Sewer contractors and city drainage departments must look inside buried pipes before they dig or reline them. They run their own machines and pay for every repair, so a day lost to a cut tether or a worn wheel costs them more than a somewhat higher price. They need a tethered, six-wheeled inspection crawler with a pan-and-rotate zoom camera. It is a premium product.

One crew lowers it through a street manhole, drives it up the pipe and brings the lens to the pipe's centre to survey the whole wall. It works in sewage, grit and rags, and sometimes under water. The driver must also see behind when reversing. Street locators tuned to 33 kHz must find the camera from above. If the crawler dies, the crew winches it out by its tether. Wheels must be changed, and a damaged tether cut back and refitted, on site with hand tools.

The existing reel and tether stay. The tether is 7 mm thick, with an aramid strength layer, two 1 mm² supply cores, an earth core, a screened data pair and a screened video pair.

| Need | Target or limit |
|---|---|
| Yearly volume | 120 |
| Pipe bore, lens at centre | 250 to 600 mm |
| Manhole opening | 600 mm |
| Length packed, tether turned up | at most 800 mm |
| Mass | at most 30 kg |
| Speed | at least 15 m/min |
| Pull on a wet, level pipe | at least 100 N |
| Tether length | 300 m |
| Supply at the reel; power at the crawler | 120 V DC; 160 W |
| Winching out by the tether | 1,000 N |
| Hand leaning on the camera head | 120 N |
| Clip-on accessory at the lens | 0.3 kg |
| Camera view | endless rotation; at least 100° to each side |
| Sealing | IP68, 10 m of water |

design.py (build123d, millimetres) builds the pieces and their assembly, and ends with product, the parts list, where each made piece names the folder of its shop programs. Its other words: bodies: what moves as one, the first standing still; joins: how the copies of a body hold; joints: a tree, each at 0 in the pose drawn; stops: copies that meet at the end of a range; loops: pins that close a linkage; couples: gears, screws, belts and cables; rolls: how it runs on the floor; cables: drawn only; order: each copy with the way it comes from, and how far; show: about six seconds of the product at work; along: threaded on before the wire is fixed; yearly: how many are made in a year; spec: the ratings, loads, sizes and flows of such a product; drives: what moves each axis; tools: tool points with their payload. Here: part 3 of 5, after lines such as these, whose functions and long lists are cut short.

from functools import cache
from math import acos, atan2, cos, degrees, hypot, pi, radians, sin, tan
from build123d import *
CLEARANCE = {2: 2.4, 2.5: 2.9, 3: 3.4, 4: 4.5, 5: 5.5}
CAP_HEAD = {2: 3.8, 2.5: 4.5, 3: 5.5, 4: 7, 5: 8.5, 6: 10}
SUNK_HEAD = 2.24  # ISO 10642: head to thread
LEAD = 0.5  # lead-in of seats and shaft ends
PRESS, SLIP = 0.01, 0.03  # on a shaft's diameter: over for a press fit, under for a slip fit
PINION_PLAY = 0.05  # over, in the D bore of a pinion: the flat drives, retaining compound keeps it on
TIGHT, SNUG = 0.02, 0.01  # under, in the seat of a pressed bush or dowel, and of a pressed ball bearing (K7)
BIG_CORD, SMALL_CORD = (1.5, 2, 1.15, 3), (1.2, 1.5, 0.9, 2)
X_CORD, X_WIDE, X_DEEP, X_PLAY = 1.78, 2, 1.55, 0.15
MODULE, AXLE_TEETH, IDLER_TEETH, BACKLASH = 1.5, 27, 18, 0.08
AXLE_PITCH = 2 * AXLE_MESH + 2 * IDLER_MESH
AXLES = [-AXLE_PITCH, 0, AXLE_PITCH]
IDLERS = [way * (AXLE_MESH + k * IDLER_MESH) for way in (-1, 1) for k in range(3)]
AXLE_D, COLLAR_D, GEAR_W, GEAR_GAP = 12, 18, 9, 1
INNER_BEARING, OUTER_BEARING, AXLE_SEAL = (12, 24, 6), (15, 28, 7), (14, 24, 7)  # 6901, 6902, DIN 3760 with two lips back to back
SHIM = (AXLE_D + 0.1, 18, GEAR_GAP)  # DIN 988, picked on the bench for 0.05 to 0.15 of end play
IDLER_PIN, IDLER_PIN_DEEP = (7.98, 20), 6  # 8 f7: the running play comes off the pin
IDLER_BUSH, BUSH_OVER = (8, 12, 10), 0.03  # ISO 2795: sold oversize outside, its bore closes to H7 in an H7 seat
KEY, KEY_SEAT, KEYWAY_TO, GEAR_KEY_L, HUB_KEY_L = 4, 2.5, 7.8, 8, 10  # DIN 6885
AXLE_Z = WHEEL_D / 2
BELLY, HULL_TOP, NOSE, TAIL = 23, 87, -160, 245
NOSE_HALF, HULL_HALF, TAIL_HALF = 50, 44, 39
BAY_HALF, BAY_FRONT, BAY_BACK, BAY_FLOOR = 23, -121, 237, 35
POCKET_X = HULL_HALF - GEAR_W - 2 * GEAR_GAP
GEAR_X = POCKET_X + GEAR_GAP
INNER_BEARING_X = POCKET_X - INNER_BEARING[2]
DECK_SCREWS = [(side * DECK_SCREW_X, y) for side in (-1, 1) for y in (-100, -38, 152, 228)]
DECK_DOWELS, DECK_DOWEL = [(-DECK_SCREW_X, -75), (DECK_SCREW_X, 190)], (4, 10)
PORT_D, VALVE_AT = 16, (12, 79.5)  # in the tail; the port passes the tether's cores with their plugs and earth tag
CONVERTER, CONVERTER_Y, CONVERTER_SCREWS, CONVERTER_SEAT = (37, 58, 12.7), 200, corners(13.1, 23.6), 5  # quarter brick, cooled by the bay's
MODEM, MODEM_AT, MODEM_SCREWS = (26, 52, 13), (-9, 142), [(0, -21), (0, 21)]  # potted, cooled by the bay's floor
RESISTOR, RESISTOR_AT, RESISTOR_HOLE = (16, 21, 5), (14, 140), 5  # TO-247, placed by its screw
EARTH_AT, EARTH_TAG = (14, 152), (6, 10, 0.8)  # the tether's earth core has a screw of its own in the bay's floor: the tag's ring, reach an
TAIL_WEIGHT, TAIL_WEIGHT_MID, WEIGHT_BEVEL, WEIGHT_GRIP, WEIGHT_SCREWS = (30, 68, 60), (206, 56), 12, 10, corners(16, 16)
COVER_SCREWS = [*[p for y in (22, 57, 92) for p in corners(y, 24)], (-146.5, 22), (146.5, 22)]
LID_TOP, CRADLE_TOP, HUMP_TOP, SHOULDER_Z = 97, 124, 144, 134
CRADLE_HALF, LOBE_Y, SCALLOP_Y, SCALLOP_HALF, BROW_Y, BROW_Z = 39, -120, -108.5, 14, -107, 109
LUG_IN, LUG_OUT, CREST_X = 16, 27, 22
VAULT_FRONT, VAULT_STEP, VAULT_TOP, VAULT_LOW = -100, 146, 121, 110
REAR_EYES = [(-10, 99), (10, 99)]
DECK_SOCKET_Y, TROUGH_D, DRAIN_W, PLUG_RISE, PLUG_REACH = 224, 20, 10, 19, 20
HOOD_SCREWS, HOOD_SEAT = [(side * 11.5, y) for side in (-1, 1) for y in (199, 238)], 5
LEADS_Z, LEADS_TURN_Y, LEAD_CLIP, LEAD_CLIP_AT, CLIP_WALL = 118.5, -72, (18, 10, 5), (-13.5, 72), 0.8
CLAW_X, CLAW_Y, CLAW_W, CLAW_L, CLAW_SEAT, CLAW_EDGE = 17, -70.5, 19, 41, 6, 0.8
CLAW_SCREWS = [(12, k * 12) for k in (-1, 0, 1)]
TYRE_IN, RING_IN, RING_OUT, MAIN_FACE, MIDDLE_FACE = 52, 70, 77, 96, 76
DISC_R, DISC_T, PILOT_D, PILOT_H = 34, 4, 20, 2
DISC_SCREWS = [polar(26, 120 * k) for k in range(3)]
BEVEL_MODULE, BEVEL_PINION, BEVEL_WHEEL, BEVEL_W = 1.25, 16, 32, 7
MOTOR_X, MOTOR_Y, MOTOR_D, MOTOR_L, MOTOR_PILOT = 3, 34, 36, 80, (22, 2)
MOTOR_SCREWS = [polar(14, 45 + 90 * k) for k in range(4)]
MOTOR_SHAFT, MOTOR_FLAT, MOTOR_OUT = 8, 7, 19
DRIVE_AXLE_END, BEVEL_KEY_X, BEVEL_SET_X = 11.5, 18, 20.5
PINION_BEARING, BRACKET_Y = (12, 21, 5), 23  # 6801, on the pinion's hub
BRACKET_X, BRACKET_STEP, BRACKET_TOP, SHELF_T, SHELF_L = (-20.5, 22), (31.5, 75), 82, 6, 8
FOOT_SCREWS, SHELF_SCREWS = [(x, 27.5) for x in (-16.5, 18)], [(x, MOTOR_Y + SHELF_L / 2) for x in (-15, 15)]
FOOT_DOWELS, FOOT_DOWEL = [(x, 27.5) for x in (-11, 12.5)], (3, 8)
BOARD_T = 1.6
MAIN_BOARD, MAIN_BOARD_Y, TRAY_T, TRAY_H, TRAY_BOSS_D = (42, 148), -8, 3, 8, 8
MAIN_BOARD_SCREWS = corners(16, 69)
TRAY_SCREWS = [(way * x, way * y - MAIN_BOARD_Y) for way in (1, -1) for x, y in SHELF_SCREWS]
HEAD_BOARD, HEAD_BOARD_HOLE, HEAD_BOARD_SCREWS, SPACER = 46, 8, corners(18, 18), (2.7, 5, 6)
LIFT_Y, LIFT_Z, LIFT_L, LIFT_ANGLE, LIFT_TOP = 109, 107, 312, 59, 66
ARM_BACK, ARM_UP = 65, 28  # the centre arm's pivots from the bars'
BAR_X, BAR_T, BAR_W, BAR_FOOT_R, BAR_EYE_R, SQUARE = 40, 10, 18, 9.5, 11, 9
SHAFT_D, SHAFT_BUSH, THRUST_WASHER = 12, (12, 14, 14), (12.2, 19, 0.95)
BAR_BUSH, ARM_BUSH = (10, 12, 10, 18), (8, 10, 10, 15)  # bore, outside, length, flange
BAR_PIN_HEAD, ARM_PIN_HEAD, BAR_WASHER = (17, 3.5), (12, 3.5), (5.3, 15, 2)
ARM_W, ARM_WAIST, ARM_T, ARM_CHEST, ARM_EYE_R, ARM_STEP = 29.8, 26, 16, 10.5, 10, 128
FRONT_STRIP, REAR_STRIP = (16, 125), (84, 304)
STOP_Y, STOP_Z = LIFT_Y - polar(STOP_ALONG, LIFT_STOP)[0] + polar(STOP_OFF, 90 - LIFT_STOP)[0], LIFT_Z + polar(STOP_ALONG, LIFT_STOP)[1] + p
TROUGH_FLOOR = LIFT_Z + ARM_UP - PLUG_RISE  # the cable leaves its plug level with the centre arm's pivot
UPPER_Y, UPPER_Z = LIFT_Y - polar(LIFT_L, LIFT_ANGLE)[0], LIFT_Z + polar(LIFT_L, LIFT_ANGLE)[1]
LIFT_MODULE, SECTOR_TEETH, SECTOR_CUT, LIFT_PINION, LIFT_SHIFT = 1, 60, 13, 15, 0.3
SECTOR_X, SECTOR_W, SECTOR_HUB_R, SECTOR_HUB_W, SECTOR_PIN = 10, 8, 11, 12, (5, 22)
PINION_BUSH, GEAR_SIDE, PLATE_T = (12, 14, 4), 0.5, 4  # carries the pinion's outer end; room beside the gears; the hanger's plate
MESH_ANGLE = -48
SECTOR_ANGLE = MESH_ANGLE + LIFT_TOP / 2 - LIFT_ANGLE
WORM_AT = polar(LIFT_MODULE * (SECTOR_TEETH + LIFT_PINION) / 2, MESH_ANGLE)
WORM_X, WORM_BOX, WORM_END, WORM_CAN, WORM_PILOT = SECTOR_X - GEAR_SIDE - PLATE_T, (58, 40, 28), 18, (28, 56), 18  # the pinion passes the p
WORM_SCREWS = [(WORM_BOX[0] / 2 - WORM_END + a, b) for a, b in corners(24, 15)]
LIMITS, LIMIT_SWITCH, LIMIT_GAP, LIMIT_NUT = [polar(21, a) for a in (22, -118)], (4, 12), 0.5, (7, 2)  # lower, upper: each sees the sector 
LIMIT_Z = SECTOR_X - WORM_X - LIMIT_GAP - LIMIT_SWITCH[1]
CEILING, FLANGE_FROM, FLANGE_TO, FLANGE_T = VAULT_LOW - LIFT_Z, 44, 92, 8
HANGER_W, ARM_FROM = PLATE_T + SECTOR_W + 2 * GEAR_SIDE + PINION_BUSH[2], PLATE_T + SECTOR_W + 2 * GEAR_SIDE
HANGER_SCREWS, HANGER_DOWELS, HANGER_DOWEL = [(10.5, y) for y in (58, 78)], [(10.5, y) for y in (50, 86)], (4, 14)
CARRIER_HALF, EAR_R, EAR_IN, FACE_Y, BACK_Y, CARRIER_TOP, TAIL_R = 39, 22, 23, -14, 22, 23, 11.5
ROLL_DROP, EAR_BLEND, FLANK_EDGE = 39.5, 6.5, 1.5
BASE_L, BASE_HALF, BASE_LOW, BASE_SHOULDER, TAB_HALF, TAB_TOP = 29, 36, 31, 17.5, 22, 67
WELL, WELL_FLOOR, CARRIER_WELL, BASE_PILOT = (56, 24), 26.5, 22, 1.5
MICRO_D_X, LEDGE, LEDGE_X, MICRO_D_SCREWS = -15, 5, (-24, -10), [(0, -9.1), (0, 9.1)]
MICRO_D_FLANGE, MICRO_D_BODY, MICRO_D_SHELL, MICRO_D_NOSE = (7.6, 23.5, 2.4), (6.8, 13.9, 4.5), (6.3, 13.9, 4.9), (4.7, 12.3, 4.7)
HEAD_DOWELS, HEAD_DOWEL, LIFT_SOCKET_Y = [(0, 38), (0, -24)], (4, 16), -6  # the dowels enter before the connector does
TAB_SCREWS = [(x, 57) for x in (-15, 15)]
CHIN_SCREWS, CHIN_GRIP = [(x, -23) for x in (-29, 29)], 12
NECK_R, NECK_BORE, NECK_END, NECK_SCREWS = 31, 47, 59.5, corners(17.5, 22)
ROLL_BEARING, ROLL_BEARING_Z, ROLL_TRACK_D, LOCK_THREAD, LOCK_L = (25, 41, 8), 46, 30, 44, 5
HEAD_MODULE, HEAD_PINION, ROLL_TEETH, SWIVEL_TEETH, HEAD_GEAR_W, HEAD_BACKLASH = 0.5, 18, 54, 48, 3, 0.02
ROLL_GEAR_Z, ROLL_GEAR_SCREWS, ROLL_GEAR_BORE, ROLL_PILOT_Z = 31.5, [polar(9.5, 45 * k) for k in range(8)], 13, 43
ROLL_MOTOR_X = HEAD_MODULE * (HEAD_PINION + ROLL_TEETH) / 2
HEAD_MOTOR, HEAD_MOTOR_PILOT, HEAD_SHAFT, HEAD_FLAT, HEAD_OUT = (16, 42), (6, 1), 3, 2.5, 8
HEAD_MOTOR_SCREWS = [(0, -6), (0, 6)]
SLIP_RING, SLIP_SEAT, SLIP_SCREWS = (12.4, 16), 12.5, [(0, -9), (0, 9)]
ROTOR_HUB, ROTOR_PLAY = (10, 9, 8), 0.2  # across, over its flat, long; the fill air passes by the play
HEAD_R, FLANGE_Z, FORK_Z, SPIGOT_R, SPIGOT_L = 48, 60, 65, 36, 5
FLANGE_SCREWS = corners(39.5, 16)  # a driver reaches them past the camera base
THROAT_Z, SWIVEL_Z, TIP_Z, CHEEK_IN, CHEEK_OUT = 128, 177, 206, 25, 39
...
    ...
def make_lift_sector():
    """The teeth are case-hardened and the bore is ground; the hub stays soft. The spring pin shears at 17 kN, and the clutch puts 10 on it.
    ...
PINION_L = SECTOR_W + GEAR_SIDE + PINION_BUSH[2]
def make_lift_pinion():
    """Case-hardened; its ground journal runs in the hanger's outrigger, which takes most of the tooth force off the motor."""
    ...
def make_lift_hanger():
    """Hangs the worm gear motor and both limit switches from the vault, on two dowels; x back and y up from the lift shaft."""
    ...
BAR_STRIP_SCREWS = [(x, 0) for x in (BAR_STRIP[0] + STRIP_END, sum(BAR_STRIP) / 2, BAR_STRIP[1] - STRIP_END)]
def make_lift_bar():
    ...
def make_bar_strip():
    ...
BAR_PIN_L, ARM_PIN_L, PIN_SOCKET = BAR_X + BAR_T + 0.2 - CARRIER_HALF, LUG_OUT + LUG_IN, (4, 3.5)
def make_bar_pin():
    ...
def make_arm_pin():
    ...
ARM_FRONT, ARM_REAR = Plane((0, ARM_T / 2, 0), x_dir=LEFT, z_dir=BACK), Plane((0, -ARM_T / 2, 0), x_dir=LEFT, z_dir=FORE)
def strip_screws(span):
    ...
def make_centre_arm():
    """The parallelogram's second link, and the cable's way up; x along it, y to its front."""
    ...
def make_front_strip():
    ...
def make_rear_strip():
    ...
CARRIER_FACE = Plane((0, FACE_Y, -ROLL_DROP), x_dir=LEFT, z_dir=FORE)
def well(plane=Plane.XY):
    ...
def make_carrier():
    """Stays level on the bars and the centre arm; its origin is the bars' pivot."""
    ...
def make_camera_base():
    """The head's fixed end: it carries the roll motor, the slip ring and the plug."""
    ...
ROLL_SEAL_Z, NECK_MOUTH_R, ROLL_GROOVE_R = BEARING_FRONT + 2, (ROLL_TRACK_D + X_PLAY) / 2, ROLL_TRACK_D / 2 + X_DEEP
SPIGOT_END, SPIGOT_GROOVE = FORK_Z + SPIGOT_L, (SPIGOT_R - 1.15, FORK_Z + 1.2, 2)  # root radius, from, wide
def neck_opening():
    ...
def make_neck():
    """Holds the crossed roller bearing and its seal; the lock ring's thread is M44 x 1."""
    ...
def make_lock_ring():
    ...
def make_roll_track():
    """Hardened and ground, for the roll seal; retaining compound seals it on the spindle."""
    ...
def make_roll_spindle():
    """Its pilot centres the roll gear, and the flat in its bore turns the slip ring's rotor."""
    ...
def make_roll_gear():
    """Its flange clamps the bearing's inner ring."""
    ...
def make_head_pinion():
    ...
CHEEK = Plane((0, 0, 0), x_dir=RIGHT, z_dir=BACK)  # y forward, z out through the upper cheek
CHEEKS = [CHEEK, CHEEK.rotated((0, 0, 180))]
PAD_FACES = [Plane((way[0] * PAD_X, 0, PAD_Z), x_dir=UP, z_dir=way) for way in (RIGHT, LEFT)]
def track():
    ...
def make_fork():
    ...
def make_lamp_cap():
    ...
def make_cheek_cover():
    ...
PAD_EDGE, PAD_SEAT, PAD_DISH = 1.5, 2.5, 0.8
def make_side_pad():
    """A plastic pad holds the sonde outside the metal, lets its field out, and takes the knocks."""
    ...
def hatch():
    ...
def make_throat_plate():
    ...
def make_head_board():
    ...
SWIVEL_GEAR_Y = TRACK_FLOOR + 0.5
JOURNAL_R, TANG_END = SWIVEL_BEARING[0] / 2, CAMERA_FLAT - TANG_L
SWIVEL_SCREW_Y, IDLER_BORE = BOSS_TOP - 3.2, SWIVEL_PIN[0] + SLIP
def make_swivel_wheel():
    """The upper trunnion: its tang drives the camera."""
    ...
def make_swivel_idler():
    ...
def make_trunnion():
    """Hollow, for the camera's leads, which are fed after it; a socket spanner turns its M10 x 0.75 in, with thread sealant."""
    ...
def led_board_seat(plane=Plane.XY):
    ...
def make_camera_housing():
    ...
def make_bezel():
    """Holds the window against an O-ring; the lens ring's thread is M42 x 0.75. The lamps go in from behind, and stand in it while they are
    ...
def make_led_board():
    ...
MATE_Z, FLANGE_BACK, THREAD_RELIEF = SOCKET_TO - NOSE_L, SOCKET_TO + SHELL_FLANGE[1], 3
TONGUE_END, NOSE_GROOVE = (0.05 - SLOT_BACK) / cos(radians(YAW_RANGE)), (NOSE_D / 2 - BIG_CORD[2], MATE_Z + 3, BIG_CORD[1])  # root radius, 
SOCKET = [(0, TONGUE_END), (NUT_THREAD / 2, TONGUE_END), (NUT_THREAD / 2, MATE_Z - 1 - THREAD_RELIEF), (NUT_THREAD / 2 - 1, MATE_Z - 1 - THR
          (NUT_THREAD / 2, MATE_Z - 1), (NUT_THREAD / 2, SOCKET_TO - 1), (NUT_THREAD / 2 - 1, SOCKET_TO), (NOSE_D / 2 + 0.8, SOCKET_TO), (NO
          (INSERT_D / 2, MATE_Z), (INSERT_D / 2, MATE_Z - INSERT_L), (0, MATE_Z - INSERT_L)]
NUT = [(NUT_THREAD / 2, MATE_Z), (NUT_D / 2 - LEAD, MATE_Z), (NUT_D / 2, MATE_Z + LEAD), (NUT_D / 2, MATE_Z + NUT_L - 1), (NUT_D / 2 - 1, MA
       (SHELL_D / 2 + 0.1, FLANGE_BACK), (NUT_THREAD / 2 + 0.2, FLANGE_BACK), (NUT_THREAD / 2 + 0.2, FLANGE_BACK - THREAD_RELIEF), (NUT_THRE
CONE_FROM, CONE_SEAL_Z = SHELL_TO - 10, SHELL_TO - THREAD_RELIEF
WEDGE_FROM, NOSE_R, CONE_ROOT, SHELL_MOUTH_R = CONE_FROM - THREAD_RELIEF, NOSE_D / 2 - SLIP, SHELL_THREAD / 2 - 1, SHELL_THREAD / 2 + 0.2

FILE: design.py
SHELL = [(INSERT_D / 2, MATE_Z + 0.3), (NOSE_R - LEAD, MATE_Z + 0.3), (NOSE_R, MATE_Z + 0.3 + LEAD), (NOSE_R, NOSE_GROOVE[1]), NOSE_GROOVE[:2], (NOSE_GROOVE[0], sum(NOSE_GROOVE[1:])),
         (NOSE_R, sum(NOSE_GROOVE[1:])), (NOSE_R, SOCKET_TO), (SHELL_FLANGE[0] / 2, SOCKET_TO), (SHELL_FLANGE[0] / 2, FLANGE_BACK), (SHELL_D / 2, FLANGE_BACK), (SHELL_D / 2, SHELL_TO),
         (SHELL_MOUTH_R + 0.3, SHELL_TO), (SHELL_MOUTH_R, SHELL_TO - 0.3), (SHELL_MOUTH_R, CONE_SEAL_Z), (SHELL_THREAD / 2, CONE_SEAL_Z), (SHELL_THREAD / 2, CONE_FROM), (SHELL_MOUTH_R, CONE_FROM),
         (SHELL_MOUTH_R, WEDGE_FROM), (INSERT_D / 2, WEDGE_FROM)]
CONE = [(CONE_BORE / 2 + LEAD, CONE_TO), (CONE_BORE / 2, CONE_TO - LEAD), (CONE_BORE / 2, CONE_FROM + WEDGE_L), (WEDGE_D / 2, CONE_FROM), (CONE_ROOT, CONE_FROM), (SHELL_THREAD / 2, CONE_FROM + 1),
        (SHELL_THREAD / 2, CONE_SEAL_Z), (CONE_ROOT, CONE_SEAL_Z), (CONE_ROOT, SHELL_TO), (CONE_R, SHELL_TO), (CONE_R, SHELL_TO + 8), (CONE_BORE / 2 + 2, CONE_TO)]
WEDGE = [(TETHER_D / 2 + 0.6, WEDGE_FROM), (WEDGE_D / 2 - LEAD, WEDGE_FROM), (WEDGE_D / 2, WEDGE_FROM + LEAD), (WEDGE_D / 2, CONE_FROM), (CONE_BORE / 2, CONE_FROM + WEDGE_L),
         (TETHER_D / 2 + 0.1, CONE_FROM + WEDGE_L), (TETHER_D / 2 + 0.1, WEDGE_FROM + LEAD)]


def spanner_flats(across, start, end):
    with Locations(*[(0, side * across, start) for side in (-1, 1)]):
        Box(2 * across, across, end - start, align=BOTTOM_UP, mode=Mode.SUBTRACT)


def make_socket_shell():
    """The tractor's half of the coupling; z from the yaw pins to the tether, y down. The tongue's two flats are the yaw stops. The nut's thread is M30 x 1.5."""
    with BuildPart() as shell:
        revolve(section(SOCKET), Axis.Z)
        with BuildSketch(Plane.XY.offset(SOCKET_FROM)):
            Circle(NUT_THREAD)
            Rectangle(2 * NUT_THREAD, TONGUE_T, mode=Mode.SUBTRACT)
        extrude(amount=TONGUE_END - SOCKET_FROM, mode=Mode.SUBTRACT)
        rise = NUT_THREAD * tan(radians(YAW_RANGE))
        extrude(outline([(0, TONGUE_END, SLOT_BACK + 1), (NUT_THREAD, TONGUE_END + rise), (NUT_THREAD, SOCKET_TO), (-NUT_THREAD, SOCKET_TO), (-NUT_THREAD, TONGUE_END + rise)], Plane.XZ),
                NUT_THREAD, both=True, mode=Mode.INTERSECT)
        with facing(UP, (0, 0, MATE_Z)):
            bore(WIRE_WAY, MATE_Z)
        with facing(BACK, (0, TONGUE_T / 2, 0)):
            bore(HOLLOW_D, TONGUE_T / 2 - YAW_PIN_Z + HOLLOW_L, 0.3)
            bore(YAW_PIN[0] - TIGHT, TONGUE_T)
    return shell.part


def make_coupling_nut():
    """Knurled, for a wet glove; the plug cone keeps it on the tether."""
    with BuildPart() as nut:
        revolve(section(NUT), Axis.Z)
    return nut.part


def make_plug_shell():
    """The tether's half of the coupling, with an O-ring on its nose. The cone's thread is M22 x 1.5."""
    with BuildPart() as shell:
        revolve(section(SHELL), Axis.Z)
        spanner_flats(*SHELL_FLATS)
    return shell.part


def make_tether_wedge():
    """The tether's aramid is folded back over it, and clamped as the cone is screwed home; the yarn is not drawn"""
    with BuildPart() as wedge:
        revolve(section(WEDGE), Axis.Z)
    return wedge.part


def make_plug_cone():
    """Two spanners screw it home with 15 N m, and undo it when the tether is cut back."""
    with BuildPart() as cone:
        revolve(section(CONE), Axis.Z)
        spanner_flats(*CONE_FLATS)
    return cone.part


# Bought parts


def turned(profile):
    with BuildPart() as part:
        revolve(section(profile), Axis.Z)
    return part.part


def make_screw(standard, d, length):
    r, tip = d / 2, 0.12 * d
    head = {
        "ISO4762": [(r, 0), (CAP_HEAD[d] / 2, 0), (CAP_HEAD[d] / 2, 0.9 * d), (CAP_HEAD[d] / 2 - 0.1 * d, d), (0, d)],
        "ISO7380": [(r, 0), (0.95 * d, 0), (0.95 * d, 0.08 * d), (0.75 * d, 0.36 * d), (0.4 * d, 0.55 * d), (0, 0.55 * d)],
        "ISO10642": [(r, -(SUNK_HEAD - 1) * r), (SUNK_HEAD * r, 0), (0, 0)],
        "ISO4026": [(r, 0), (0, 0)],
    }[standard]
    with BuildPart() as screw:
        revolve(section([(0, -length), (r - tip, -length), (r, tip - length), *head]), Axis.Z)
        with BuildSketch(Plane.XY.offset(head[-1][1])):
            RegularPolygon({"ISO4762": 0.4, "ISO4026": 0.25}.get(standard, 0.31) * d, 6, major_radius=False)
        extrude(amount=-0.45 * d, mode=Mode.SUBTRACT)
    return screw.part


def make_dowel(d, length):
    return turned([(0, 0), (d / 2 - 0.3, 0), (d / 2, 0.6), (d / 2, length - 0.6), (d / 2 - 0.3, length), (0, length)])


def make_sleeve(inside, outside, length, edge=0.15):
    return turned(ring_profile(inside, outside, 0, length, edge))


def make_flanged_bush(inside, outside, length, flange):
    """The flange's inner face lies on z = 0, the sleeve points to -z."""
    return turned([(inside / 2, 1 - length), (outside / 2 - 0.3, 1 - length), (outside / 2, 1.5 - length), (outside / 2, 0), (flange / 2, 0), (flange / 2, 0.95), (inside / 2, 0.95)])


def make_inner_ring(inside, outside, width):
    return turned(ring_profile(inside, inside + 0.32 * (outside - inside), 0, width))


def make_outer_ring(inside, outside, width):
    shield, land, r = (inside + 0.32 * (outside - inside)) / 2 + 0.1, (outside - 0.3 * (outside - inside)) / 2, outside / 2
    return turned([(shield, 0.3), (land, 0.3), (land, 0), (r - 0.3, 0), (r, 0.3), (r, width - 0.3), (r - 0.3, width), (land, width), (land, width - 0.3), (shield, width - 0.3)])

def make_lip_seal(inside, outside, width):
    """One sprung lip faces the water and one the fill air, with grease between them."""
    r, h = inside / 2, (outside - inside) / 2
    half = [(1, 0.9), (0.93, 1), (0.74, 1), (0.7, 0.6), (0.45, 0.6), (0.5, 0.97), (0.25, 0.97), (0, 0.82), (0.2, 0.6)]
    return turned([(r + a * h, b * width) for a, b in [*half, *[(a, 1 - b) for a, b in half[::-1]]]])


def make_x_ring(shaft):
    """Drawn free, against its groove's floor, which begins at z = 0."""
    lobe, middle = X_CORD / 4, (shaft / 2 + X_DEEP - X_CORD / 2, X_WIDE / 2)
    with BuildPart() as ring:
        with BuildSketch(Plane.XZ):
            with Locations(middle):
                RectangleRounded(X_CORD, X_CORD, lobe / 2)
                with PolarLocations(X_CORD / 2 + lobe / 2, 4):
                    Circle(lobe, mode=Mode.SUBTRACT)
        revolve(axis=Axis.Z)
    return ring.part


def make_cord(opening, cord):
    """A spliced O-ring in its groove; the face that it seals lies on z = 0."""
    path = Pos(0, 0, cord[0] / 2 - cord[2]) * grown(opening, cord[3]).outer_wire()
    return Solid.sweep(Face(Wire.make_circle(cord[0] / 2, Plane(path @ 0, z_dir=path % 0))), path)


def make_o_ring(inside, cord):
    return Solid.make_torus((inside + cord) / 2, cord / 2)


def make_key(length):
    with BuildPart() as key:
        extrude(key_seat(0, length), KEY)
    return key.part


def bevel(teeth, mate, hub_r, hub_end, first):
    """A straight bevel gear with its apex at the origin."""
    cone, r, h = atan2(teeth, mate), BEVEL_MODULE * teeth / 2, BEVEL_MODULE * mate / 2
    small, virtual = 1 - BEVEL_W / hypot(r, h), r / cos(cone)
    side = flank(BEVEL_MODULE, teeth / cos(cone), 0.16)
    side = [(side[0][0] - 0.6, side[0][1]), *side]
    shape = [(p * cos(radians(a)) - virtual, way * p * sin(radians(a))) for way in (-1, 1) for p, a in side[::-way]]
    below = lambda depth, k=1: (k * (r - depth * cos(cone)), k * (h + depth * sin(cone)))
    root, heel = 1.25 * BEVEL_MODULE, 1.25 * BEVEL_MODULE + 0.7
    with BuildPart() as wheel:
        revolve(section([(0, below(heel, small)[1]), below(heel, small), below(root, small), below(root), below(heel), (hub_r, below(heel)[1] + 1), (hub_r, hub_end), (0, hub_end)]), Axis.Z)
        ends = [outline([(k * u, k * v) for u, v in shape], Plane((k * r, 0, k * h), x_dir=(cos(cone), 0, -sin(cone)), z_dir=(r, 0, h))).face() for k in (1.002, small - 0.002)]
        tooth = Solid.make_loft([end.outer_wire() for end in ends], ruled=True)
        with PolarLocations(0, teeth, first * 360 / teeth):
            add(tooth)
    return wheel.part


def make_bevel_wheel():
    with BuildPart() as wheel:
        add(bevel(BEVEL_WHEEL, BEVEL_PINION, 9.5, INNER_BEARING_X - MOTOR_X, 0))
        Hole(AXLE_D / 2)
        keyway(INNER_BEARING_X)
        with facing(BACK, (0, 10, BEVEL_SET_X - MOTOR_X)):
            bore(3, 10)
    return wheel.part


def make_bevel_pinion():
    """Its hub is ground for the bearing, which takes its thrust and most of its side load."""
    r, end = (PINION_BEARING[0] + PRESS) / 2, BRACKET_Y + PINION_BEARING[2] + 1
    with BuildPart() as pinion:
        add(bevel(BEVEL_PINION, BEVEL_WHEEL, r + 1.25, BRACKET_Y, 0.5))
        revolve(section([(0, BRACKET_Y), (r, BRACKET_Y), (r, end - LEAD), (r - LEAD, end), (0, end)]), Axis.Z)
        extrude(d_shape(MOTOR_SHAFT + PINION_PLAY, MOTOR_FLAT + PINION_PLAY), MOTOR_Y, mode=Mode.SUBTRACT)
    return pinion.part


def make_gear_motor(size, pilot, shaft, screws, thread, deep):
    """Planetary gearbox, motor and encoder cap in line; the face lies on z = 0."""
    r, length = size[0] / 2, size[1]
    with BuildPart() as motor:
        revolve(section([(shaft / 2 + 0.05, pilot[1]), ((pilot[0] - SLIP) / 2, pilot[1]), ((pilot[0] - SLIP) / 2, 0), (r, 0), (r, -0.42 * length), (r - 0.3, -0.42 * length), (r - 0.3, -0.88 * length),
                         (r - 0.8, -0.88 * length), (r - 0.8, -length), (0, -length), (0, -0.2 * length), (shaft / 2 + 0.05, -0.2 * length)]), Axis.Z)
        with facing(UP, *[(x, y, 0) for x, y in screws]):
            bore(thread, deep)
    return motor.part


def make_motor_shaft(d, flat, inside, out, flat_from):
    with BuildPart() as shaft:
        revolve(section([(0, -inside), (d / 2, -inside), (d / 2, out - 0.3), (d / 2 - 0.3, out), (0, out)]), Axis.Z)
        with Locations((flat, 0, flat_from)):
            Box(d, d, out, align=BOTTOM_UP, mode=Mode.SUBTRACT)
    return shaft.part


def make_worm_motor():
    with BuildPart() as motor:
        extrude(panel(*WORM_BOX[:2], 3, at=(WORM_BOX[0] / 2 - WORM_END, 0)), -WORM_BOX[2])
        with facing(LEFT, (WORM_BOX[0] - WORM_END, 0, -WORM_BOX[2] / 2)):
            Cylinder(WORM_CAN[0] / 2 - 0.2, WORM_CAN[1], align=BOTTOM_UP)
        Cylinder((WORM_PILOT - SLIP) / 2, 1, align=BOTTOM_UP)
        with facing(UP, (0, 0, 1)):
            bore(MOTOR_SHAFT + 0.1, WORM_BOX[2] - 2)
        with facing(UP, *[(x, y, 0) for x, y in WORM_SCREWS]):
            bore(4, 7)
    return motor.part


def make_fitting(thread, deep, flats, body, length):
    """A plug, socket, valve, lamp or small camera: thread below z = 0, hexagon and barrel above."""
    with BuildPart() as fitting:
        revolve(section([(0, -deep), (thread / 2, -deep), (thread / 2, 0), (body / 2, 0.5), (body / 2, length - 1), (body / 2 - 1, length), (0, length)]), Axis.Z)
        with BuildSketch():
            RegularPolygon(flats / 2, 6, major_radius=False)
            Circle(thread / 2 - 0.5, mode=Mode.SUBTRACT)
        extrude(amount=3)
    return fitting.part


def make_thin_nut(d, flats, height):
    with BuildPart() as nut:
        with BuildSketch():
            RegularPolygon(flats / 2, 6, major_radius=False)
            Circle(d / 2, mode=Mode.SUBTRACT)
        extrude(amount=height)
    return nut.part


LIFT_PLUG_L = 26


def make_lift_plug():
    """M8, IEC 61076-2-104, moulded on the lift cable."""
    return turned([(4, 3), (5, 3), (5, 12), (4.5, 12), (4.5, 20), (3, LIFT_PLUG_L), (0, LIFT_PLUG_L), (0, 9), (4, 9)])


def make_angled_plug():
    """M8, IEC 61076-2-104, moulded on the lift cable's lower end; the socket's insert is turned so that it points forward."""
    with BuildPart() as plug:
        revolve(section([(4, 3), (5, 3), (5, 12), (4.8, 12), (4.8, PLUG_RISE + 4.8, 1.5), (0, PLUG_RISE + 4.8), (0, 9), (4, 9)]), Axis.Z)
        with facing(FORE, (0, 0, PLUG_RISE)):
            Cone(4.2, 3, PLUG_REACH, align=BOTTOM_UP)
    return plug.part


def make_lead_clip():
    width, length, height = LEAD_CLIP
    with BuildPart() as clip:
        Box(width, length, height, align=TOP_DOWN)
        with Locations((CLIP_WALL, 0, -CLIP_WALL)):
            Box(width, length, height - 2 * CLIP_WALL, align=TOP_DOWN, mode=Mode.SUBTRACT)
    return clip.part


def make_tail_socket():
    """Moulded on its loose cores; the flat on its nose keys the coupling. Its contacts are not drawn"""
    with BuildPart() as insert:
        Cylinder(INSERT_D / 2 - SLIP, INSERT_L, align=TOP_DOWN)
        extrude(d_shape(*INSERT_KEY[:2]), INSERT_KEY[2])
    return insert.part


def make_tail_plug():
    with BuildPart() as insert:
        Cylinder(INSERT_D / 2 - SLIP, INSERT_L, align=BOTTOM_UP)
        extrude(d_shape(INSERT_KEY[0] + 0.1, INSERT_KEY[1] + 0.1), INSERT_KEY[2], mode=Mode.SUBTRACT)
    return insert.part


def make_tether_bush():
    """Drawn free: the cone squeezes it on the tether's jacket, and its tail spreads the bend."""
    r, tight, start = TETHER_D / 2, CONE_BORE / 2 + 0.2, CONE_FROM + WEDGE_L + 2
    return turned([(r, start), (tight - 0.7, start), (tight, start + 2), (tight, CONE_TO), (CONE_BORE / 2 + 2, CONE_TO), (r + 0.8, RELIEF_TO), (r, RELIEF_TO)])


def d_shell(size, play=0.0):
    """The keyed outline of a Micro-D shell."""
    a, b = size[0] / 2 + play, size[1] / 2 + play
    return outline([(-a, -b, 1.5), (a, size[0] * tan(radians(10)) - b, 1.5), (a, b - size[0] * tan(radians(10)), 1.5), (-a, b, 1.5)])


def make_micro_d(shrouded):
    """The flange's back lies on z = 0; the contacts are not drawn"""
    front = Pos(0, 0, MICRO_D_FLANGE[2])
    with BuildPart() as half:
        extrude(panel(*MICRO_D_FLANGE[:2], 1), MICRO_D_FLANGE[2])
        extrude(panel(*MICRO_D_BODY[:2], 1), -MICRO_D_BODY[2])
        if shrouded:
            extrude(front * (d_shell(MICRO_D_SHELL) - d_shell(MICRO_D_NOSE, 0.05)), MICRO_D_SHELL[2])
        else:
            extrude(front * d_shell(MICRO_D_NOSE), MICRO_D_NOSE[2])
        with Locations(*MICRO_D_SCREWS):
            Hole(CLEARANCE[2] / 2)
    return half.part


def make_converter():
    with BuildPart() as brick:
        extrude(panel(*CONVERTER[:2], 2), CONVERTER[2])
        with facing(UP, *[(x, y, CONVERTER[2]) for x, y in CONVERTER_SCREWS]):
            counterbored(3, CONVERTER[2], CONVERTER[2] - CONVERTER_SEAT)
    return brick.part


def make_modem():
    with BuildPart() as modem:
        extrude(panel(*MODEM[:2], 2), MODEM[2])
        with facing(UP, *[(x, y, MODEM[2]) for x, y in MODEM_SCREWS]):
            counterbored(3, MODEM[2], MODEM[2] - CONVERTER_SEAT)
    return modem.part


def make_brake_resistor():
    with BuildPart() as resistor:
        extrude(panel(*RESISTOR[:2], 0.5, at=(0, RESISTOR_HOLE - RESISTOR[1] / 2)), RESISTOR[2])
        Hole(CLEARANCE[3] / 2)
    return resistor.part


def make_earth_tag():
    with BuildPart() as tag:
        Cylinder(EARTH_TAG[0] / 2, EARTH_TAG[2], align=BOTTOM_UP)
        Box(3, EARTH_TAG[1], EARTH_TAG[2], align=(Align.CENTER, Align.MIN, Align.MIN))
        with facing(FORE, (0, EARTH_TAG[1], 1.6)):
            Cylinder(1.5, EARTH_TAG[1] / 2, align=BOTTOM_UP)
        Hole(3.2 / 2)
    return tag.part


def make_magnet():
    return turned([(0, 0), (MAGNET[0] / 2, 0), (MAGNET[0] / 2, MAGNET[1]), (0, MAGNET[1])])


def make_home_switch():
    with BuildPart() as switch:
        extrude(panel(*HALL[:2], 0.8), HALL[2])
    return switch.part


def make_slip_stator():
    with BuildPart() as stator:
        extrude(slot(*SLIP_SCREWS, 5.5), -2)
        Cylinder(7, 2, align=TOP_DOWN)
        Cylinder(SLIP_RING[0] / 2, SLIP_RING[1], align=BOTTOM_UP)
        with facing(UP, (0, 0, SLIP_RING[1])):
            bore(5.1, 12)
        with facing(UP, *[(x, y, 0) for x, y in SLIP_SCREWS]):
            bore(CLEARANCE[2], 2)
    return stator.part


def make_slip_rotor():
    end = SLIP_RING[1]
    with BuildPart() as rotor:
        revolve(section([(0, end - 11.9), (2.5, end - 11.9), (2.5, end + 1), (0, end + 1)]), Axis.Z)
        extrude(Pos(0, 0, end + 1) * d_shape(*ROTOR_HUB[:2]), ROTOR_HUB[2])
    return rotor.part


def make_zoom_block():
    front, r = WINDOW_Z - 1.5 - ZOOM_Z, ZOOM_BARREL / 2
    with BuildPart() as block:
        extrude(panel(*ZOOM[:2], 6), ZOOM[2])
        revolve(section([(0, ZOOM[2]), (r, ZOOM[2]), (r, front), (r - 2, front), (r - 3, front - 2), (0, front - 1)]), Axis.Z)
        with facing(DOWN, *[(x, y, 0) for x, y in ZOOM_SCREWS]):
            bore(3, 6)
    return block.part


def led_profile(length, dome):
    return [(0, 0), (LED_FLANGE[0] / 2, 0), (LED_FLANGE[0] / 2, LED_FLANGE[1]), (LED_D / 2, LED_FLANGE[1]), (LED_D / 2, length, dome), (0, length)]


def make_led():
    """Its legs, in the board's holes, are not drawn"""
    return turned(led_profile(LED_L, 1.5))


def make_tip_led():
    with BuildPart() as lamp:
        revolve(section(led_profile(TIP_LED_L, 2.5)), Axis.Z)
        with GridLocations(1, LEG_PITCH, 1, 2):
            Box(LED_LEG[0], *LED_LEG, align=TOP_DOWN)
    return lamp.part


def make_window():
    return turned([(0, 0), (WINDOW[0] / 2, 0), (WINDOW[0] / 2, WINDOW[1]), (0, WINDOW[1])])


def make_sonde():
    with BuildPart() as sonde:
        extrude(panel(*SONDE[:2], 3.2), SONDE[2])
    return sonde.part


# Where things stand


def turn(angle):
    return Rot(0, 0, angle)


def wheel_train():
    """The turn of each gear of one side, by its place along the tractor."""
    phases = {0: 0}
    for way, about in ((-1, 5), (1, 38)):
        phase, teeth = 0, AXLE_TEETH
        for y in (y for y in IDLERS if y * way > 0):
            phase, teeth = meshed(phase, teeth, 90 - 90 * way, IDLER_TEETH), IDLER_TEETH
            phases[y] = phase
        phase, step = meshed(phase, teeth, 90 - 90 * way, AXLE_TEETH), 360 / AXLE_TEETH
        phases[way * AXLE_PITCH] = phase + round((about - phase) / step) * step
    return phases


FLIP = Rot(180, 0, 0)
HALVES = [turn(0), turn(180)]
PHASE = wheel_train()
AXLE_AT = [side.location * Pos(y, 0) * turn(PHASE[y]) for side in SIDES for y in AXLES]
IDLER_AT = [side.location * Pos(y, 0) * turn(PHASE[y]) for side in SIDES for y in IDLERS]
END_AT, MIDDLE_AT = [AXLE_AT[k] for k in (0, 2, 3, 5)], AXLE_AT[1::3]
DISC_AT = [at * Pos(0, 0, MIDDLE_FACE if k % 3 == 1 else MAIN_FACE) for k, at in enumerate(AXLE_AT)]
MOTOR_AT = [half * Plane((MOTOR_X, MOTOR_Y, AXLE_Z), x_dir=UP, z_dir=FORE).location for half in HALVES]
PINION_AT = [half * Plane((MOTOR_X, 0, AXLE_Z), x_dir=UP, z_dir=BACK).location for half in HALVES]
TRAY_AT = Pos(0, MAIN_BOARD_Y, BRACKET_TOP)
CLAW_AT = [Pos(0, CLAW_Y, CRADLE_TOP) * half * Pos(CLAW_X, 0) for half in HALVES]

PIVOT = Plane((0, LIFT_Y, LIFT_Z), x_dir=BACK, z_dir=LEFT).location
BARS_AT = PIVOT * turn(180 - LIFT_ANGLE)
ARM_AT = PIVOT * Pos(ARM_BACK, ARM_UP) * turn(180 - LIFT_ANGLE)
BOTH = [Location(), FLIP]
STOP_AT = [Plane((0, STOP_Y, STOP_Z), x_dir=BACK, z_dir=out).location for out in (LEFT, RIGHT)]
HANGER_AT = PIVOT * Pos(0, 0, WORM_X)
WORM_MOTOR_AT = HANGER_AT * Pos(WORM_AT)
WORM_TURN = turn(meshed(SECTOR_ANGLE, SECTOR_TEETH, MESH_ANGLE, LIFT_PINION))
SECTOR_AT = PIVOT * Pos(0, 0, SECTOR_X) * turn(SECTOR_ANGLE)
BAR_AT = [BARS_AT * Pos(0, 0, side * (BAR_X + BAR_T / 2)) for side in (1, -1)]
BAR_STRIP_AT = [at * Plane((0, BAR_W / 2, 0), x_dir=LEFT, z_dir=BACK).location for at in BAR_AT]
STRIP_AT = [ARM_AT * ARM_FRONT.location, ARM_AT * ARM_REAR.location]
CARRIER_AT = Pos(0, UPPER_Y, UPPER_Z)

HEAD = CARRIER_AT * CARRIER_FACE.location
CHEEK_AT = [HEAD * cheek.location for cheek in CHEEKS]
PAD_AT = [HEAD * face.location for face in PAD_FACES]
CAMERA = HEAD * Pos(0, 0, SWIVEL_Z) * Rot(0, SWIVEL_ANGLE, 0)
IDLER_TURNS = [meshed(SWIVEL_ANGLE, SWIVEL_TEETH, -90, SWIVEL_TEETH)]
IDLER_TURNS += [meshed(IDLER_TURNS[0], SWIVEL_TEETH, -90, SWIVEL_TEETH)]
IDLER_TURNS[1] += round((SWIVEL_ANGLE - IDLER_TURNS[1]) * SWIVEL_TEETH / 360) * 360 / SWIVEL_TEETH  # timed to the home switch
SWIVEL_IDLER_AT = [CHEEK_AT[0] * Pos(0, z) * turn(a) for z, a in zip(SWIVEL_IDLERS, IDLER_TURNS)]
MICRO_D_AT = [HEAD * Pos(MICRO_D_X, 0, -LEDGE), HEAD * Pos(MICRO_D_X, 0, LEDGE) * FLIP]
HEAD_MOTOR_AT = [HEAD * Pos(ROLL_MOTOR_X, 0, WELL_FLOOR), CHEEK_AT[0] * Pos(0, SWIVEL_MOTOR_Z, ROOM[1] / 2) * turn(90)]
HEAD_SHAFT_AT = [at * turn(a) for at, a in zip(HEAD_MOTOR_AT, (meshed(0, ROLL_TEETH, 0, HEAD_PINION), meshed(IDLER_TURNS[1], SWIVEL_TEETH, -90, HEAD_PINION) - 90))]
HEAD_WALLS, HEAD_PINION_Z = (BASE_L + BASE_PILOT - WELL_FLOOR, TRACK_FLOOR - ROOM[1] / 2), (ROLL_GEAR_Z - WELL_FLOOR, SWIVEL_GEAR_Y - ROOM[1] / 2)

YOKE_AT = Pos(0, HINGE_Y, HINGE_Z)
KNUCKLE_AT = YOKE_AT * Rot(PLUG_PITCH, 0, 0)
SHELL_AT = KNUCKLE_AT * Plane((0, KNUCKLE_L, 0), x_dir=LEFT, z_dir=BACK).location
TO_BACK, TO_LEFT = Rot(-90, 0, 0), Rot(0, 90, 0)
TAIL_AT = [Pos(x, TAIL, z) * TO_BACK for x, z in (VALVE_AT, *REAR_EYES)]
WEIGHT_AT = [Pos(side * TAIL_HALF, *TAIL_WEIGHT_MID) * Rot(0, 90 - 90 * side, 0) for side in (1, -1)]
PITCH_AT, YAW_AT = YOKE_AT * TO_LEFT, KNUCKLE_AT * Pos(0, KNUCKLE_L) * FLIP  # z points out through each hollow pin
SUMP_AT = KNUCKLE_AT * Pos(0, 0, -KNUCKLE_LOW)
LIFT_SOCKET_AT = [Pos(0, DECK_SOCKET_Y, TROUGH_FLOOR), CARRIER_AT * Pos(0, BACK_Y, LIFT_SOCKET_Y - ROLL_DROP) * TO_BACK]
CONVERTER_AT, VIDEO_AT, BRAKE_AT, TAG_AT = Pos(0, CONVERTER_Y, BAY_FLOOR), Pos(*MODEM_AT, BAY_FLOOR), Pos(*RESISTOR_AT, BAY_FLOOR), Pos(*EARTH_AT, BAY_FLOOR)

# Screws: standard, thread, length
SCREWS = {
    "Cover screw": ("ISO10642", 4, 12), "Deck screw": ("ISO4762", 4, 16), "Claw screw": ("ISO4762", 4, 12), "Hub screw": ("ISO10642", 5, 16), "Disc screw": ("ISO7380", 4, 10),
    "Motor screw": ("ISO7380", 3, 16), "Foot screw": ("ISO4762", 4, 45), "Wheel set screw": ("ISO4026", 3, 3), "Floor screw": ("ISO4762", 3, 10), "Tray screw": ("ISO10642", 3, 8),
    "Board screw": ("ISO4762", 3, 8), "Worm motor screw": ("ISO10642", 4, 10), "Hanger screw": ("ISO4762", 5, 16), "Stop screw": ("ISO4762", 6, 10), "Bar screw": ("ISO7380", 5, 10), "Strip screw": ("ISO10642", 2.5, 6),
    "Tab screw": ("ISO10642", 5, 40), "Chin screw": ("ISO4762", 4, 20), "Neck screw": ("ISO4762", 3, 12), "Head motor screw": ("ISO10642", 2, 8), "Slip ring screw": ("ISO4762", 2, 6),
    "Roll gear screw": ("ISO4762", 2, 16), "Flange screw": ("ISO10642", 3, 12), "Head board screw": ("ISO4762", 2.5, 12), "Cheek screw": ("ISO4762", 2.5, 6), "Pad screw": ("ISO4762", 2.5, 6),
    "Throat screw": ("ISO10642", 3, 8), "Swivel screw": ("ISO4762", 3, 20), "Zoom screw": ("ISO10642", 3, 10), "Bezel screw": ("ISO4762", 2, 12), "Yoke screw": ("ISO4762", 5, 20),
    "Connector screw": ("ISO4762", 2, 6), "Cap screw": ("ISO4762", 2, 6), "Earth screw": ("ISO4762", 3, 6), "Hood screw": ("ISO4762", 3, 10), "Knuckle screw": ("ISO10642", 3, 8),
    "Weight screw": ("ISO4762", 4, 16),
}


def screws(name, places):
    screw = make_screw(*SCREWS[name])
    return [place * screw for place in places]


def spread(piece, places, z=0.0):
    return [place * Pos(0, 0, z) * piece for place in places]


if __name__ == "__main__":
    assembly = Compound(children=[
        make_chassis(),  # Chassis-1
        *spread(make_inner_ring(*INNER_BEARING), AXLE_AT, INNER_BEARING_X),  # Inner bearing cone
        *spread(make_outer_ring(*INNER_BEARING), AXLE_AT, INNER_BEARING_X),  # Inner bearing cup
        *spread(make_end_axle(), END_AT),  # End axle
        *spread(make_drive_axle(), MIDDLE_AT),  # Drive axle
        *spread(make_key(GEAR_KEY_L), AXLE_AT, GEAR_KEY_X),  # Gear key
        *spread(make_axle_gear(), AXLE_AT, GEAR_X),  # Axle gear
        *spread(make_sleeve(*SHIM), AXLE_AT, POCKET_X),  # Shim ring
        *spread(make_dowel(*IDLER_PIN), IDLER_AT, POCKET_X - IDLER_PIN_DEEP),  # Idler pin
        *spread(make_idler_gear(), IDLER_AT, GEAR_X),  # Idler gear
        *spread(make_sleeve(IDLER_BUSH[0], IDLER_BUSH[1] + BUSH_OVER, IDLER_BUSH[2]), IDLER_AT, GEAR_X - 0.5),  # Idler bush
        *spread(make_cord(gear_pocket(), BIG_CORD), [side.location for side in SIDES], HULL_HALF),  # Side seal
        *spread(make_side_cover(), [side.location for side in SIDES], HULL_HALF),  # Side cover
        *spread(make_inner_ring(*OUTER_BEARING), AXLE_AT, HULL_HALF),  # Outer bearing cone
        *spread(make_outer_ring(*OUTER_BEARING), AXLE_AT, HULL_HALF),  # Outer bearing cup
        *spread(make_lip_seal(*AXLE_SEAL), AXLE_AT, SEAL_X),  # Axle seal
        *screws("Cover screw", [side.location * Pos(y, z, NOSE_HALF) for side in SIDES for y, z in COVER_SCREWS]),  # Cover screw
        *spread(make_key(HUB_KEY_L), [*[at * Pos(0, 0, MIDDLE_KEY_X if k % 3 == 1 else MAIN_KEY_X) for k, at in enumerate(AXLE_AT)], *[at * Pos(0, 0, BEVEL_KEY_X) for at in MIDDLE_AT]]),  # Hub key
        *spread(make_main_rim(), END_AT),  # Main rim
        *spread(make_main_tyre(), END_AT),  # Main tyre
        *spread(make_inner_tyre(), END_AT),  # Inner tyre
        *spread(make_middle_rim(), MIDDLE_AT),  # Middle rim
        *spread(make_middle_tyre(), MIDDLE_AT),  # Middle tyre
        *spread(make_wheel_disc(), DISC_AT),  # Wheel disc
        *screws("Disc screw", [at * Pos(x, y, DISC_T) for at in DISC_AT for x, y in DISC_SCREWS]),  # Disc screw
        *screws("Hub screw", [at * Pos(0, 0, DISC_T) for at in DISC_AT]),  # Hub screw
        *spread(make_bevel_wheel(), MIDDLE_AT, MOTOR_X),  # Bevel wheel
        *screws("Wheel set screw", [at * Pos(0, (AXLE_D - SLIP) / 2 + 3, BEVEL_SET_X) * TO_BACK for at in MIDDLE_AT]),  # Wheel set screw
        *spread(make_dowel(*FOOT_DOWEL), [half * Pos(p) for half in HALVES for p in FOOT_DOWELS], BAY_FLOOR - FOOT_DOWEL[1] / 2 - 1),  # Foot dowel
        *spread(make_motor_bracket(), HALVES),  # Motor bracket
        *spread(make_gear_motor((MOTOR_D, MOTOR_L), MOTOR_PILOT, MOTOR_SHAFT, MOTOR_SCREWS, 3, 7), MOTOR_AT),  # Drive motor
        *spread(make_motor_shaft(MOTOR_SHAFT, MOTOR_FLAT, 0.2 * MOTOR_L - 0.1, MOTOR_OUT, MOTOR_PILOT[1] + 2), MOTOR_AT),  # Drive motor shaft
        *screws("Motor screw", [at * Pos(x, y, MOTOR_Y - BRACKET_Y) for at in MOTOR_AT for x, y in MOTOR_SCREWS]),  # Motor screw
        *spread(make_bevel_pinion(), PINION_AT),  # Bevel pinion
        *spread(make_inner_ring(*PINION_BEARING), PINION_AT, BRACKET_Y),  # Pinion bearing cone
        *spread(make_outer_ring(*PINION_BEARING), PINION_AT, BRACKET_Y),  # Pinion bearing cup
        *screws("Foot screw", [half * Pos(x, y, BRACKET_STEP[1]) for half in HALVES for x, y in FOOT_SCREWS]),  # Foot screw
        CONVERTER_AT * make_converter(),  # Converter-1
        VIDEO_AT * make_modem(),  # Video modem-1
        BRAKE_AT * make_brake_resistor(),  # Brake resistor-1
        *screws("Floor screw", [*[CONVERTER_AT * Pos(x, y, CONVERTER_SEAT) for x, y in CONVERTER_SCREWS], *[VIDEO_AT * Pos(x, y, CONVERTER_SEAT) for x, y in MODEM_SCREWS], BRAKE_AT * Pos(0, 0, RESISTOR[2])]),  # Floor screw
        TAG_AT * make_earth_tag(),  # Earth tag-1
        *screws("Earth screw", [TAG_AT * Pos(0, 0, EARTH_TAG[2])]),  # Earth screw
        TRAY_AT * make_board_tray(),  # Board tray-1
        *screws("Tray screw", [TRAY_AT * Pos(x, y, TRAY_T) for x, y in TRAY_SCREWS]),  # Tray screw
        TRAY_AT * Pos(0, 0, TRAY_H) * make_main_board(),  # Main board-1
        *screws("Board screw", [TRAY_AT * Pos(x, y, TRAY_H + BOARD_T) for x, y in MAIN_BOARD_SCREWS]),  # Board screw
        Pos(0, 0, HULL_TOP) * make_cord(bay(), BIG_CORD),  # Deck seal-1
        *spread(make_dowel(*DECK_DOWEL), [Pos(p) for p in DECK_DOWELS], HULL_TOP - 6),  # Deck dowel
        make_deck(),  # Deck-1
        *screws("Deck screw", [Pos(x, y, LID_TOP) for x, y in DECK_SCREWS]),  # Deck screw
        Pos(*LEAD_CLIP_AT, VAULT_TOP) * make_lead_clip(),  # Lead clip-1
        *spread(make_claw(), CLAW_AT),  # Claw
        *screws("Claw screw", [at * Pos(x, y, CLAW_SEAT) for at in CLAW_AT for x, y in CLAW_SCREWS]),  # Claw screw
        *spread(make_sleeve(SHAFT_D + SLIP, *SHAFT_BUSH[1:]), [PIVOT * way for way in BOTH], BAY_HALF),  # Shaft bush
        *spread(make_x_ring(SHAFT_D), [PIVOT * way for way in BOTH], CRADLE_HALF - X_WIDE),  # Shaft seal
        BARS_AT * make_lift_shaft(),  # Lift shaft-1
        SECTOR_AT * make_lift_sector(),  # Lift sector-1
        SECTOR_AT * Pos(0, -SECTOR_PIN[1] / 2, SECTOR_HUB_W / 2) * TO_BACK * make_sleeve(SECTOR_PIN[0] - 2, *SECTOR_PIN),  # Sector pin-1
        HANGER_AT * make_lift_hanger(),  # Lift hanger-1
        WORM_MOTOR_AT * Pos(0, 0, ARM_FROM) * make_sleeve(PINION_BUSH[0] + SLIP, *PINION_BUSH[1:]),  # Pinion bush-1

        *spread(make_dowel(*HANGER_DOWEL), [Pos(WORM_X + x, LIFT_Y + y) for x, y in HANGER_DOWELS], VAULT_LOW - FLANGE_T),  # Hanger dowel
        WORM_MOTOR_AT * make_worm_motor(),  # Lift motor-1
        WORM_MOTOR_AT * WORM_TURN * make_motor_shaft(MOTOR_SHAFT, MOTOR_FLAT, WORM_BOX[2] - 3.1, SECTOR_X + PINION_L - WORM_X, SECTOR_X - WORM_X),  # Lift motor shaft-1
        *screws("Worm motor screw", [WORM_MOTOR_AT * Pos(x, y, PLATE_T) for x, y in WORM_SCREWS]),  # Worm motor screw
        WORM_MOTOR_AT * WORM_TURN * Pos(0, 0, SECTOR_X - WORM_X) * make_lift_pinion(),  # Lift pinion-1
        *spread(make_dowel(*LIMIT_SWITCH), [HANGER_AT * Pos(p) for p in LIMITS], LIMIT_Z),  # Limit sensor
        *spread(make_thin_nut(LIMIT_SWITCH[0], *LIMIT_NUT), [HANGER_AT * Pos(p) for p in LIMITS], -LIMIT_NUT[1]),  # Sensor nut
        *screws("Hanger screw", [Pos(WORM_X + x, LIFT_Y + y, VAULT_LOW - FLANGE_T) * FLIP for x, y in HANGER_SCREWS]),  # Hanger screw
        *spread(make_sleeve(*THRUST_WASHER), [PIVOT * way for way in BOTH], CRADLE_HALF + 0.025),  # Thrust washer
        *screws("Stop screw", [at * Pos(0, 0, CRADLE_HALF) for at in STOP_AT]),  # Stop screw
        *spread(make_lift_bar(), BAR_AT),  # Lift bar
        *spread(make_bar_strip(), BAR_STRIP_AT),  # Bar strip
        *spread(make_sleeve(*BAR_WASHER), [BARS_AT * way for way in BOTH], BAR_X + BAR_T),  # Bar washer
        *screws("Bar screw", [BARS_AT * way * Pos(0, 0, BAR_X + BAR_T + BAR_WASHER[2]) for way in BOTH]),  # Bar screw
        *spread(make_flanged_bush(*BAR_BUSH), [BARS_AT * way * Pos(LIFT_L, 0, BAR_X) * FLIP for way in BOTH]),  # Bar bush
        ARM_AT * make_centre_arm(),  # Centre arm-1
        *spread(make_flanged_bush(*ARM_BUSH), [ARM_AT * Pos(x, 0) * way for x in (0, LIFT_L) for way in BOTH], ARM_W / 2),  # Arm bush
        STRIP_AT[0] * make_front_strip(),  # Front strip-1
        STRIP_AT[1] * make_rear_strip(),  # Rear strip-1
        *screws("Strip screw", [*[at * Pos(p) for at, span in zip(STRIP_AT, (FRONT_STRIP, REAR_STRIP)) for p in strip_screws(span)], *[at * Pos(p) for at in BAR_STRIP_AT for p in BAR_STRIP_SCREWS]]),  # Strip screw
        *spread(make_arm_pin(), [ARM_AT * Pos(x, 0) * FLIP for x in (0, LIFT_L)], LUG_OUT),  # Arm pin
        CARRIER_AT * make_carrier(),  # Carrier-1
        *spread(make_bar_pin(), [BARS_AT * way * Pos(LIFT_L, 0) for way in BOTH], CARRIER_HALF + BAR_PIN_L),  # Bar pin
        *spread(make_fitting(8, 6, 11, 8, 9), LIFT_SOCKET_AT),  # Lift socket
        LIFT_SOCKET_AT[0] * make_angled_plug(),  # Angled plug-1
        LIFT_SOCKET_AT[1] * make_lift_plug(),  # Lift plug-1
        make_plug_hood(),  # Plug hood-1
        *screws("Hood screw", [Pos(x, y, CRADLE_TOP + HOOD_SEAT) for x, y in HOOD_SCREWS]),  # Hood screw
        *spread(make_dowel(*HEAD_DOWEL), [HEAD * Pos(p) for p in HEAD_DOWELS], -HEAD_DOWEL[1] / 2),  # Head dowel
        HEAD * make_cord(well(), SMALL_CORD),  # Carrier seal-1
        MICRO_D_AT[0] * make_micro_d(True),  # Head socket-1
        MICRO_D_AT[1] * make_micro_d(False),  # Head plug-1
        *screws("Connector screw", [at * Pos(x, y, MICRO_D_FLANGE[2]) for at in MICRO_D_AT for x, y in MICRO_D_SCREWS]),  # Connector screw
        HEAD * make_camera_base(),  # Camera base-1
        *screws("Tab screw", [HEAD * Pos(x, y, BASE_L) for x, y in TAB_SCREWS]),  # Tab screw
        *screws("Chin screw", [HEAD * Pos(x, y, -CHIN_GRIP) * FLIP for x, y in CHIN_SCREWS]),  # Chin screw
        *spread(make_gear_motor(HEAD_MOTOR, HEAD_MOTOR_PILOT, HEAD_SHAFT, HEAD_MOTOR_SCREWS, 2, 6), HEAD_MOTOR_AT),  # Head motor
        *spread(make_motor_shaft(HEAD_SHAFT, HEAD_FLAT, 0.2 * HEAD_MOTOR[1] - 0.1, HEAD_OUT, min(HEAD_PINION_Z)), HEAD_SHAFT_AT),  # Head motor shaft
        *screws("Head motor screw", [at * Pos(x, y, wall) for at, wall in zip(HEAD_MOTOR_AT, HEAD_WALLS) for x, y in HEAD_MOTOR_SCREWS]),  # Head motor screw
        *spread(make_head_pinion(), [at * Pos(0, 0, z) for at, z in zip(HEAD_SHAFT_AT, HEAD_PINION_Z)]),  # Head pinion
        HEAD * Pos(0, 0, WELL_FLOOR) * make_slip_stator(),  # Slip ring stator-1
        HEAD * Pos(0, 0, WELL_FLOOR) * make_slip_rotor(),  # Slip ring rotor-1
        *screws("Slip ring screw", [HEAD * Pos(x, y, WELL_FLOOR - 2) * FLIP for x, y in SLIP_SCREWS]),  # Slip ring screw
        HEAD * make_neck(),  # Neck-1
        HEAD * Pos(0, 0, BASE_L) * FLIP * make_cord(neck_opening(), SMALL_CORD),  # Neck seal-1
        *screws("Neck screw", [HEAD * Pos(x, y, BASE_L - 6) * FLIP for x, y in NECK_SCREWS]),  # Neck screw
        HEAD * Pos(0, 0, ROLL_BEARING_Z) * make_inner_ring(*ROLL_BEARING),  # Roll bearing cone-1
        HEAD * Pos(0, 0, ROLL_BEARING_Z) * make_outer_ring(*ROLL_BEARING),  # Roll bearing cup-1
        HEAD * make_lock_ring(),  # Lock ring-1
        HEAD * Pos(0, 0, ROLL_SEAL_Z) * make_x_ring(ROLL_TRACK_D),  # Roll seal-1
        HEAD * make_roll_track(),  # Roll track-1
        HEAD * make_roll_spindle(),  # Roll spindle-1
        HEAD * make_roll_gear(),  # Roll gear-1
        *screws("Roll gear screw", [HEAD * Pos(x, y, ROLL_GEAR_Z + 3) * FLIP for x, y in ROLL_GEAR_SCREWS]),  # Roll gear screw
        HEAD * Pos(0, 0, SPIGOT_GROOVE[1] + SPIGOT_GROOVE[2] / 2) * make_o_ring(2 * SPIGOT_GROOVE[0], 1.5),  # Spigot seal-1
        *spread(make_sleeve(*SPACER), [HEAD * Pos(p) for p in HEAD_BOARD_SCREWS], SPIGOT_END),  # Spacer
        HEAD * Pos(0, 0, SPIGOT_END + SPACER[2]) * make_head_board(),  # Head board-1
        *screws("Head board screw", [HEAD * Pos(x, y, SPIGOT_END + SPACER[2] + BOARD_T) for x, y in HEAD_BOARD_SCREWS]),  # Head board screw
        HEAD * make_fork(),  # Fork-1
        *screws("Flange screw", [HEAD * Pos(x, y, FLANGE_Z) * FLIP for x, y in FLANGE_SCREWS]),  # Flange screw
        *spread(make_x_ring(SWIVEL_BEARING[0]), [at * Pos(0, SWIVEL_Z) for at in CHEEK_AT], SWIVEL_SEAL_Y),  # Swivel seal
        *spread(make_inner_ring(*SWIVEL_BEARING), [at * Pos(0, SWIVEL_Z) for at in CHEEK_AT], TRACK_FLOOR - SWIVEL_BEARING[2]),  # Swivel bearing cone
        *spread(make_outer_ring(*SWIVEL_BEARING), [at * Pos(0, SWIVEL_Z) for at in CHEEK_AT], TRACK_FLOOR - SWIVEL_BEARING[2]),  # Swivel bearing cup
        *spread(make_dowel(*SWIVEL_PIN), [CHEEK_AT[0] * Pos(0, z) for z in SWIVEL_IDLERS], CHEEK_OUT - SWIVEL_PIN[1]),  # Swivel pin
        *spread(make_swivel_idler(), SWIVEL_IDLER_AT),  # Swivel idler
        SWIVEL_IDLER_AT[1] * Pos(-MAGNET_R, 0, SWIVEL_GEAR_Y) * make_magnet(),  # Home magnet-1
        CHEEK_AT[0] * Pos(-MAGNET_R, SWIVEL_IDLERS[1], TRACK_FLOOR - HALL_SLOT[1]) * make_home_switch(),  # Home switch-1
        *spread(make_sleeve(*WIRE_TUBE, 0.05), [HEAD * Pos(p) for p in WIRE_TUBES], TUBE_Z),  # Wire tube
        *spread(make_tip_led(), [HEAD * Pos(p) for p in TIP_LEDS], TIP_LED_Z),  # Tip LED
        *spread(make_o_ring(*TIP_SEAL), [HEAD * Pos(p) for p in TIP_LEDS], TIP_LED_Z + LED_FLANGE[1] + TIP_SEAL[1] / 2),  # Lamp seal
        *spread(make_lamp_cap(), [HEAD * half for half in HALVES]),  # Lamp cap
        *screws("Cap screw", [HEAD * Pos(x, y, CAP_Z + CAP_SEAT) for x, y in CAP_SCREWS]),  # Cap screw
        *spread(make_cord(track(), SMALL_CORD), CHEEK_AT, CHEEK_OUT),  # Cheek seal
        *spread(make_cheek_cover(), [HEAD * half for half in HALVES]),  # Cheek cover
        *screws("Cheek screw", [at * Pos(x, z, CHEEK_OUT + CHEEK_SEAT) for at in CHEEK_AT for x, z in CHEEK_SCREWS]),  # Cheek screw
        PAD_AT[0] * make_sonde(),  # Sonde-1
        *spread(make_side_pad(), PAD_AT),  # Side pad
        *screws("Pad screw", [at * Pos(x, y, PAD_SEAT) for at in PAD_AT for x, y in PAD_SCREWS]),  # Pad screw
        HEAD * Pos(0, 0, THROAT_Z) * make_throat_plate(),  # Throat plate-1
        HEAD * Pos(0, 0, THROAT_Z) * FLIP * make_cord(hatch(), SMALL_CORD),  # Throat seal-1
        *screws("Throat screw", [HEAD * Pos(x, y, THROAT_Z + THROAT_T) for x, y in THROAT_SCREWS]),  # Throat screw
        CAMERA * make_camera_housing(),  # Camera housing-1
        CAMERA * CHEEK.location * make_swivel_wheel(),  # Swivel wheel-1
        CAMERA * CHEEK.location * Pos(0, 0, TANG_END - TANG_SEAL_SEAT[1] + TANG_SEAL[1] / 2) * make_o_ring(*TANG_SEAL),  # Tang seal-1
        CAMERA * CHEEK.location * Pos(0, STOP_R, SWIVEL_GEAR_Y) * make_dowel(*STOP_PIN),  # Stop pin-1
        *screws("Swivel screw", [CAMERA * CHEEK.location * Pos(0, 0, SWIVEL_SCREW_Y)]),  # Swivel screw
        CAMERA * CHEEKS[1].location * make_trunnion(),  # Trunnion-1
        CAMERA * Pos(0, 0, ZOOM_Z) * make_zoom_block(),  # Zoom block-1
        *screws("Zoom screw", [CAMERA * Pos(x, y, CAMERA_BACK) * FLIP for x, y in ZOOM_SCREWS]),  # Zoom screw
        CAMERA * Pos(0, 0, BEZEL_Z - BOARD_T) * make_led_board(),  # LED board-1
        *spread(make_led(), [CAMERA * Pos(p) for p in RING_LEDS], BEZEL_Z),  # LED
        CAMERA * Pos(0, 0, BEZEL_Z) * make_cord(led_board_seat(), SMALL_CORD),  # Bezel seal-1
        CAMERA * make_bezel(),  # Bezel-1
        *screws("Bezel screw", [CAMERA * Pos(x, y, BEZEL_FRONT - 3.5) for x, y in BEZEL_SCREWS]),  # Bezel screw
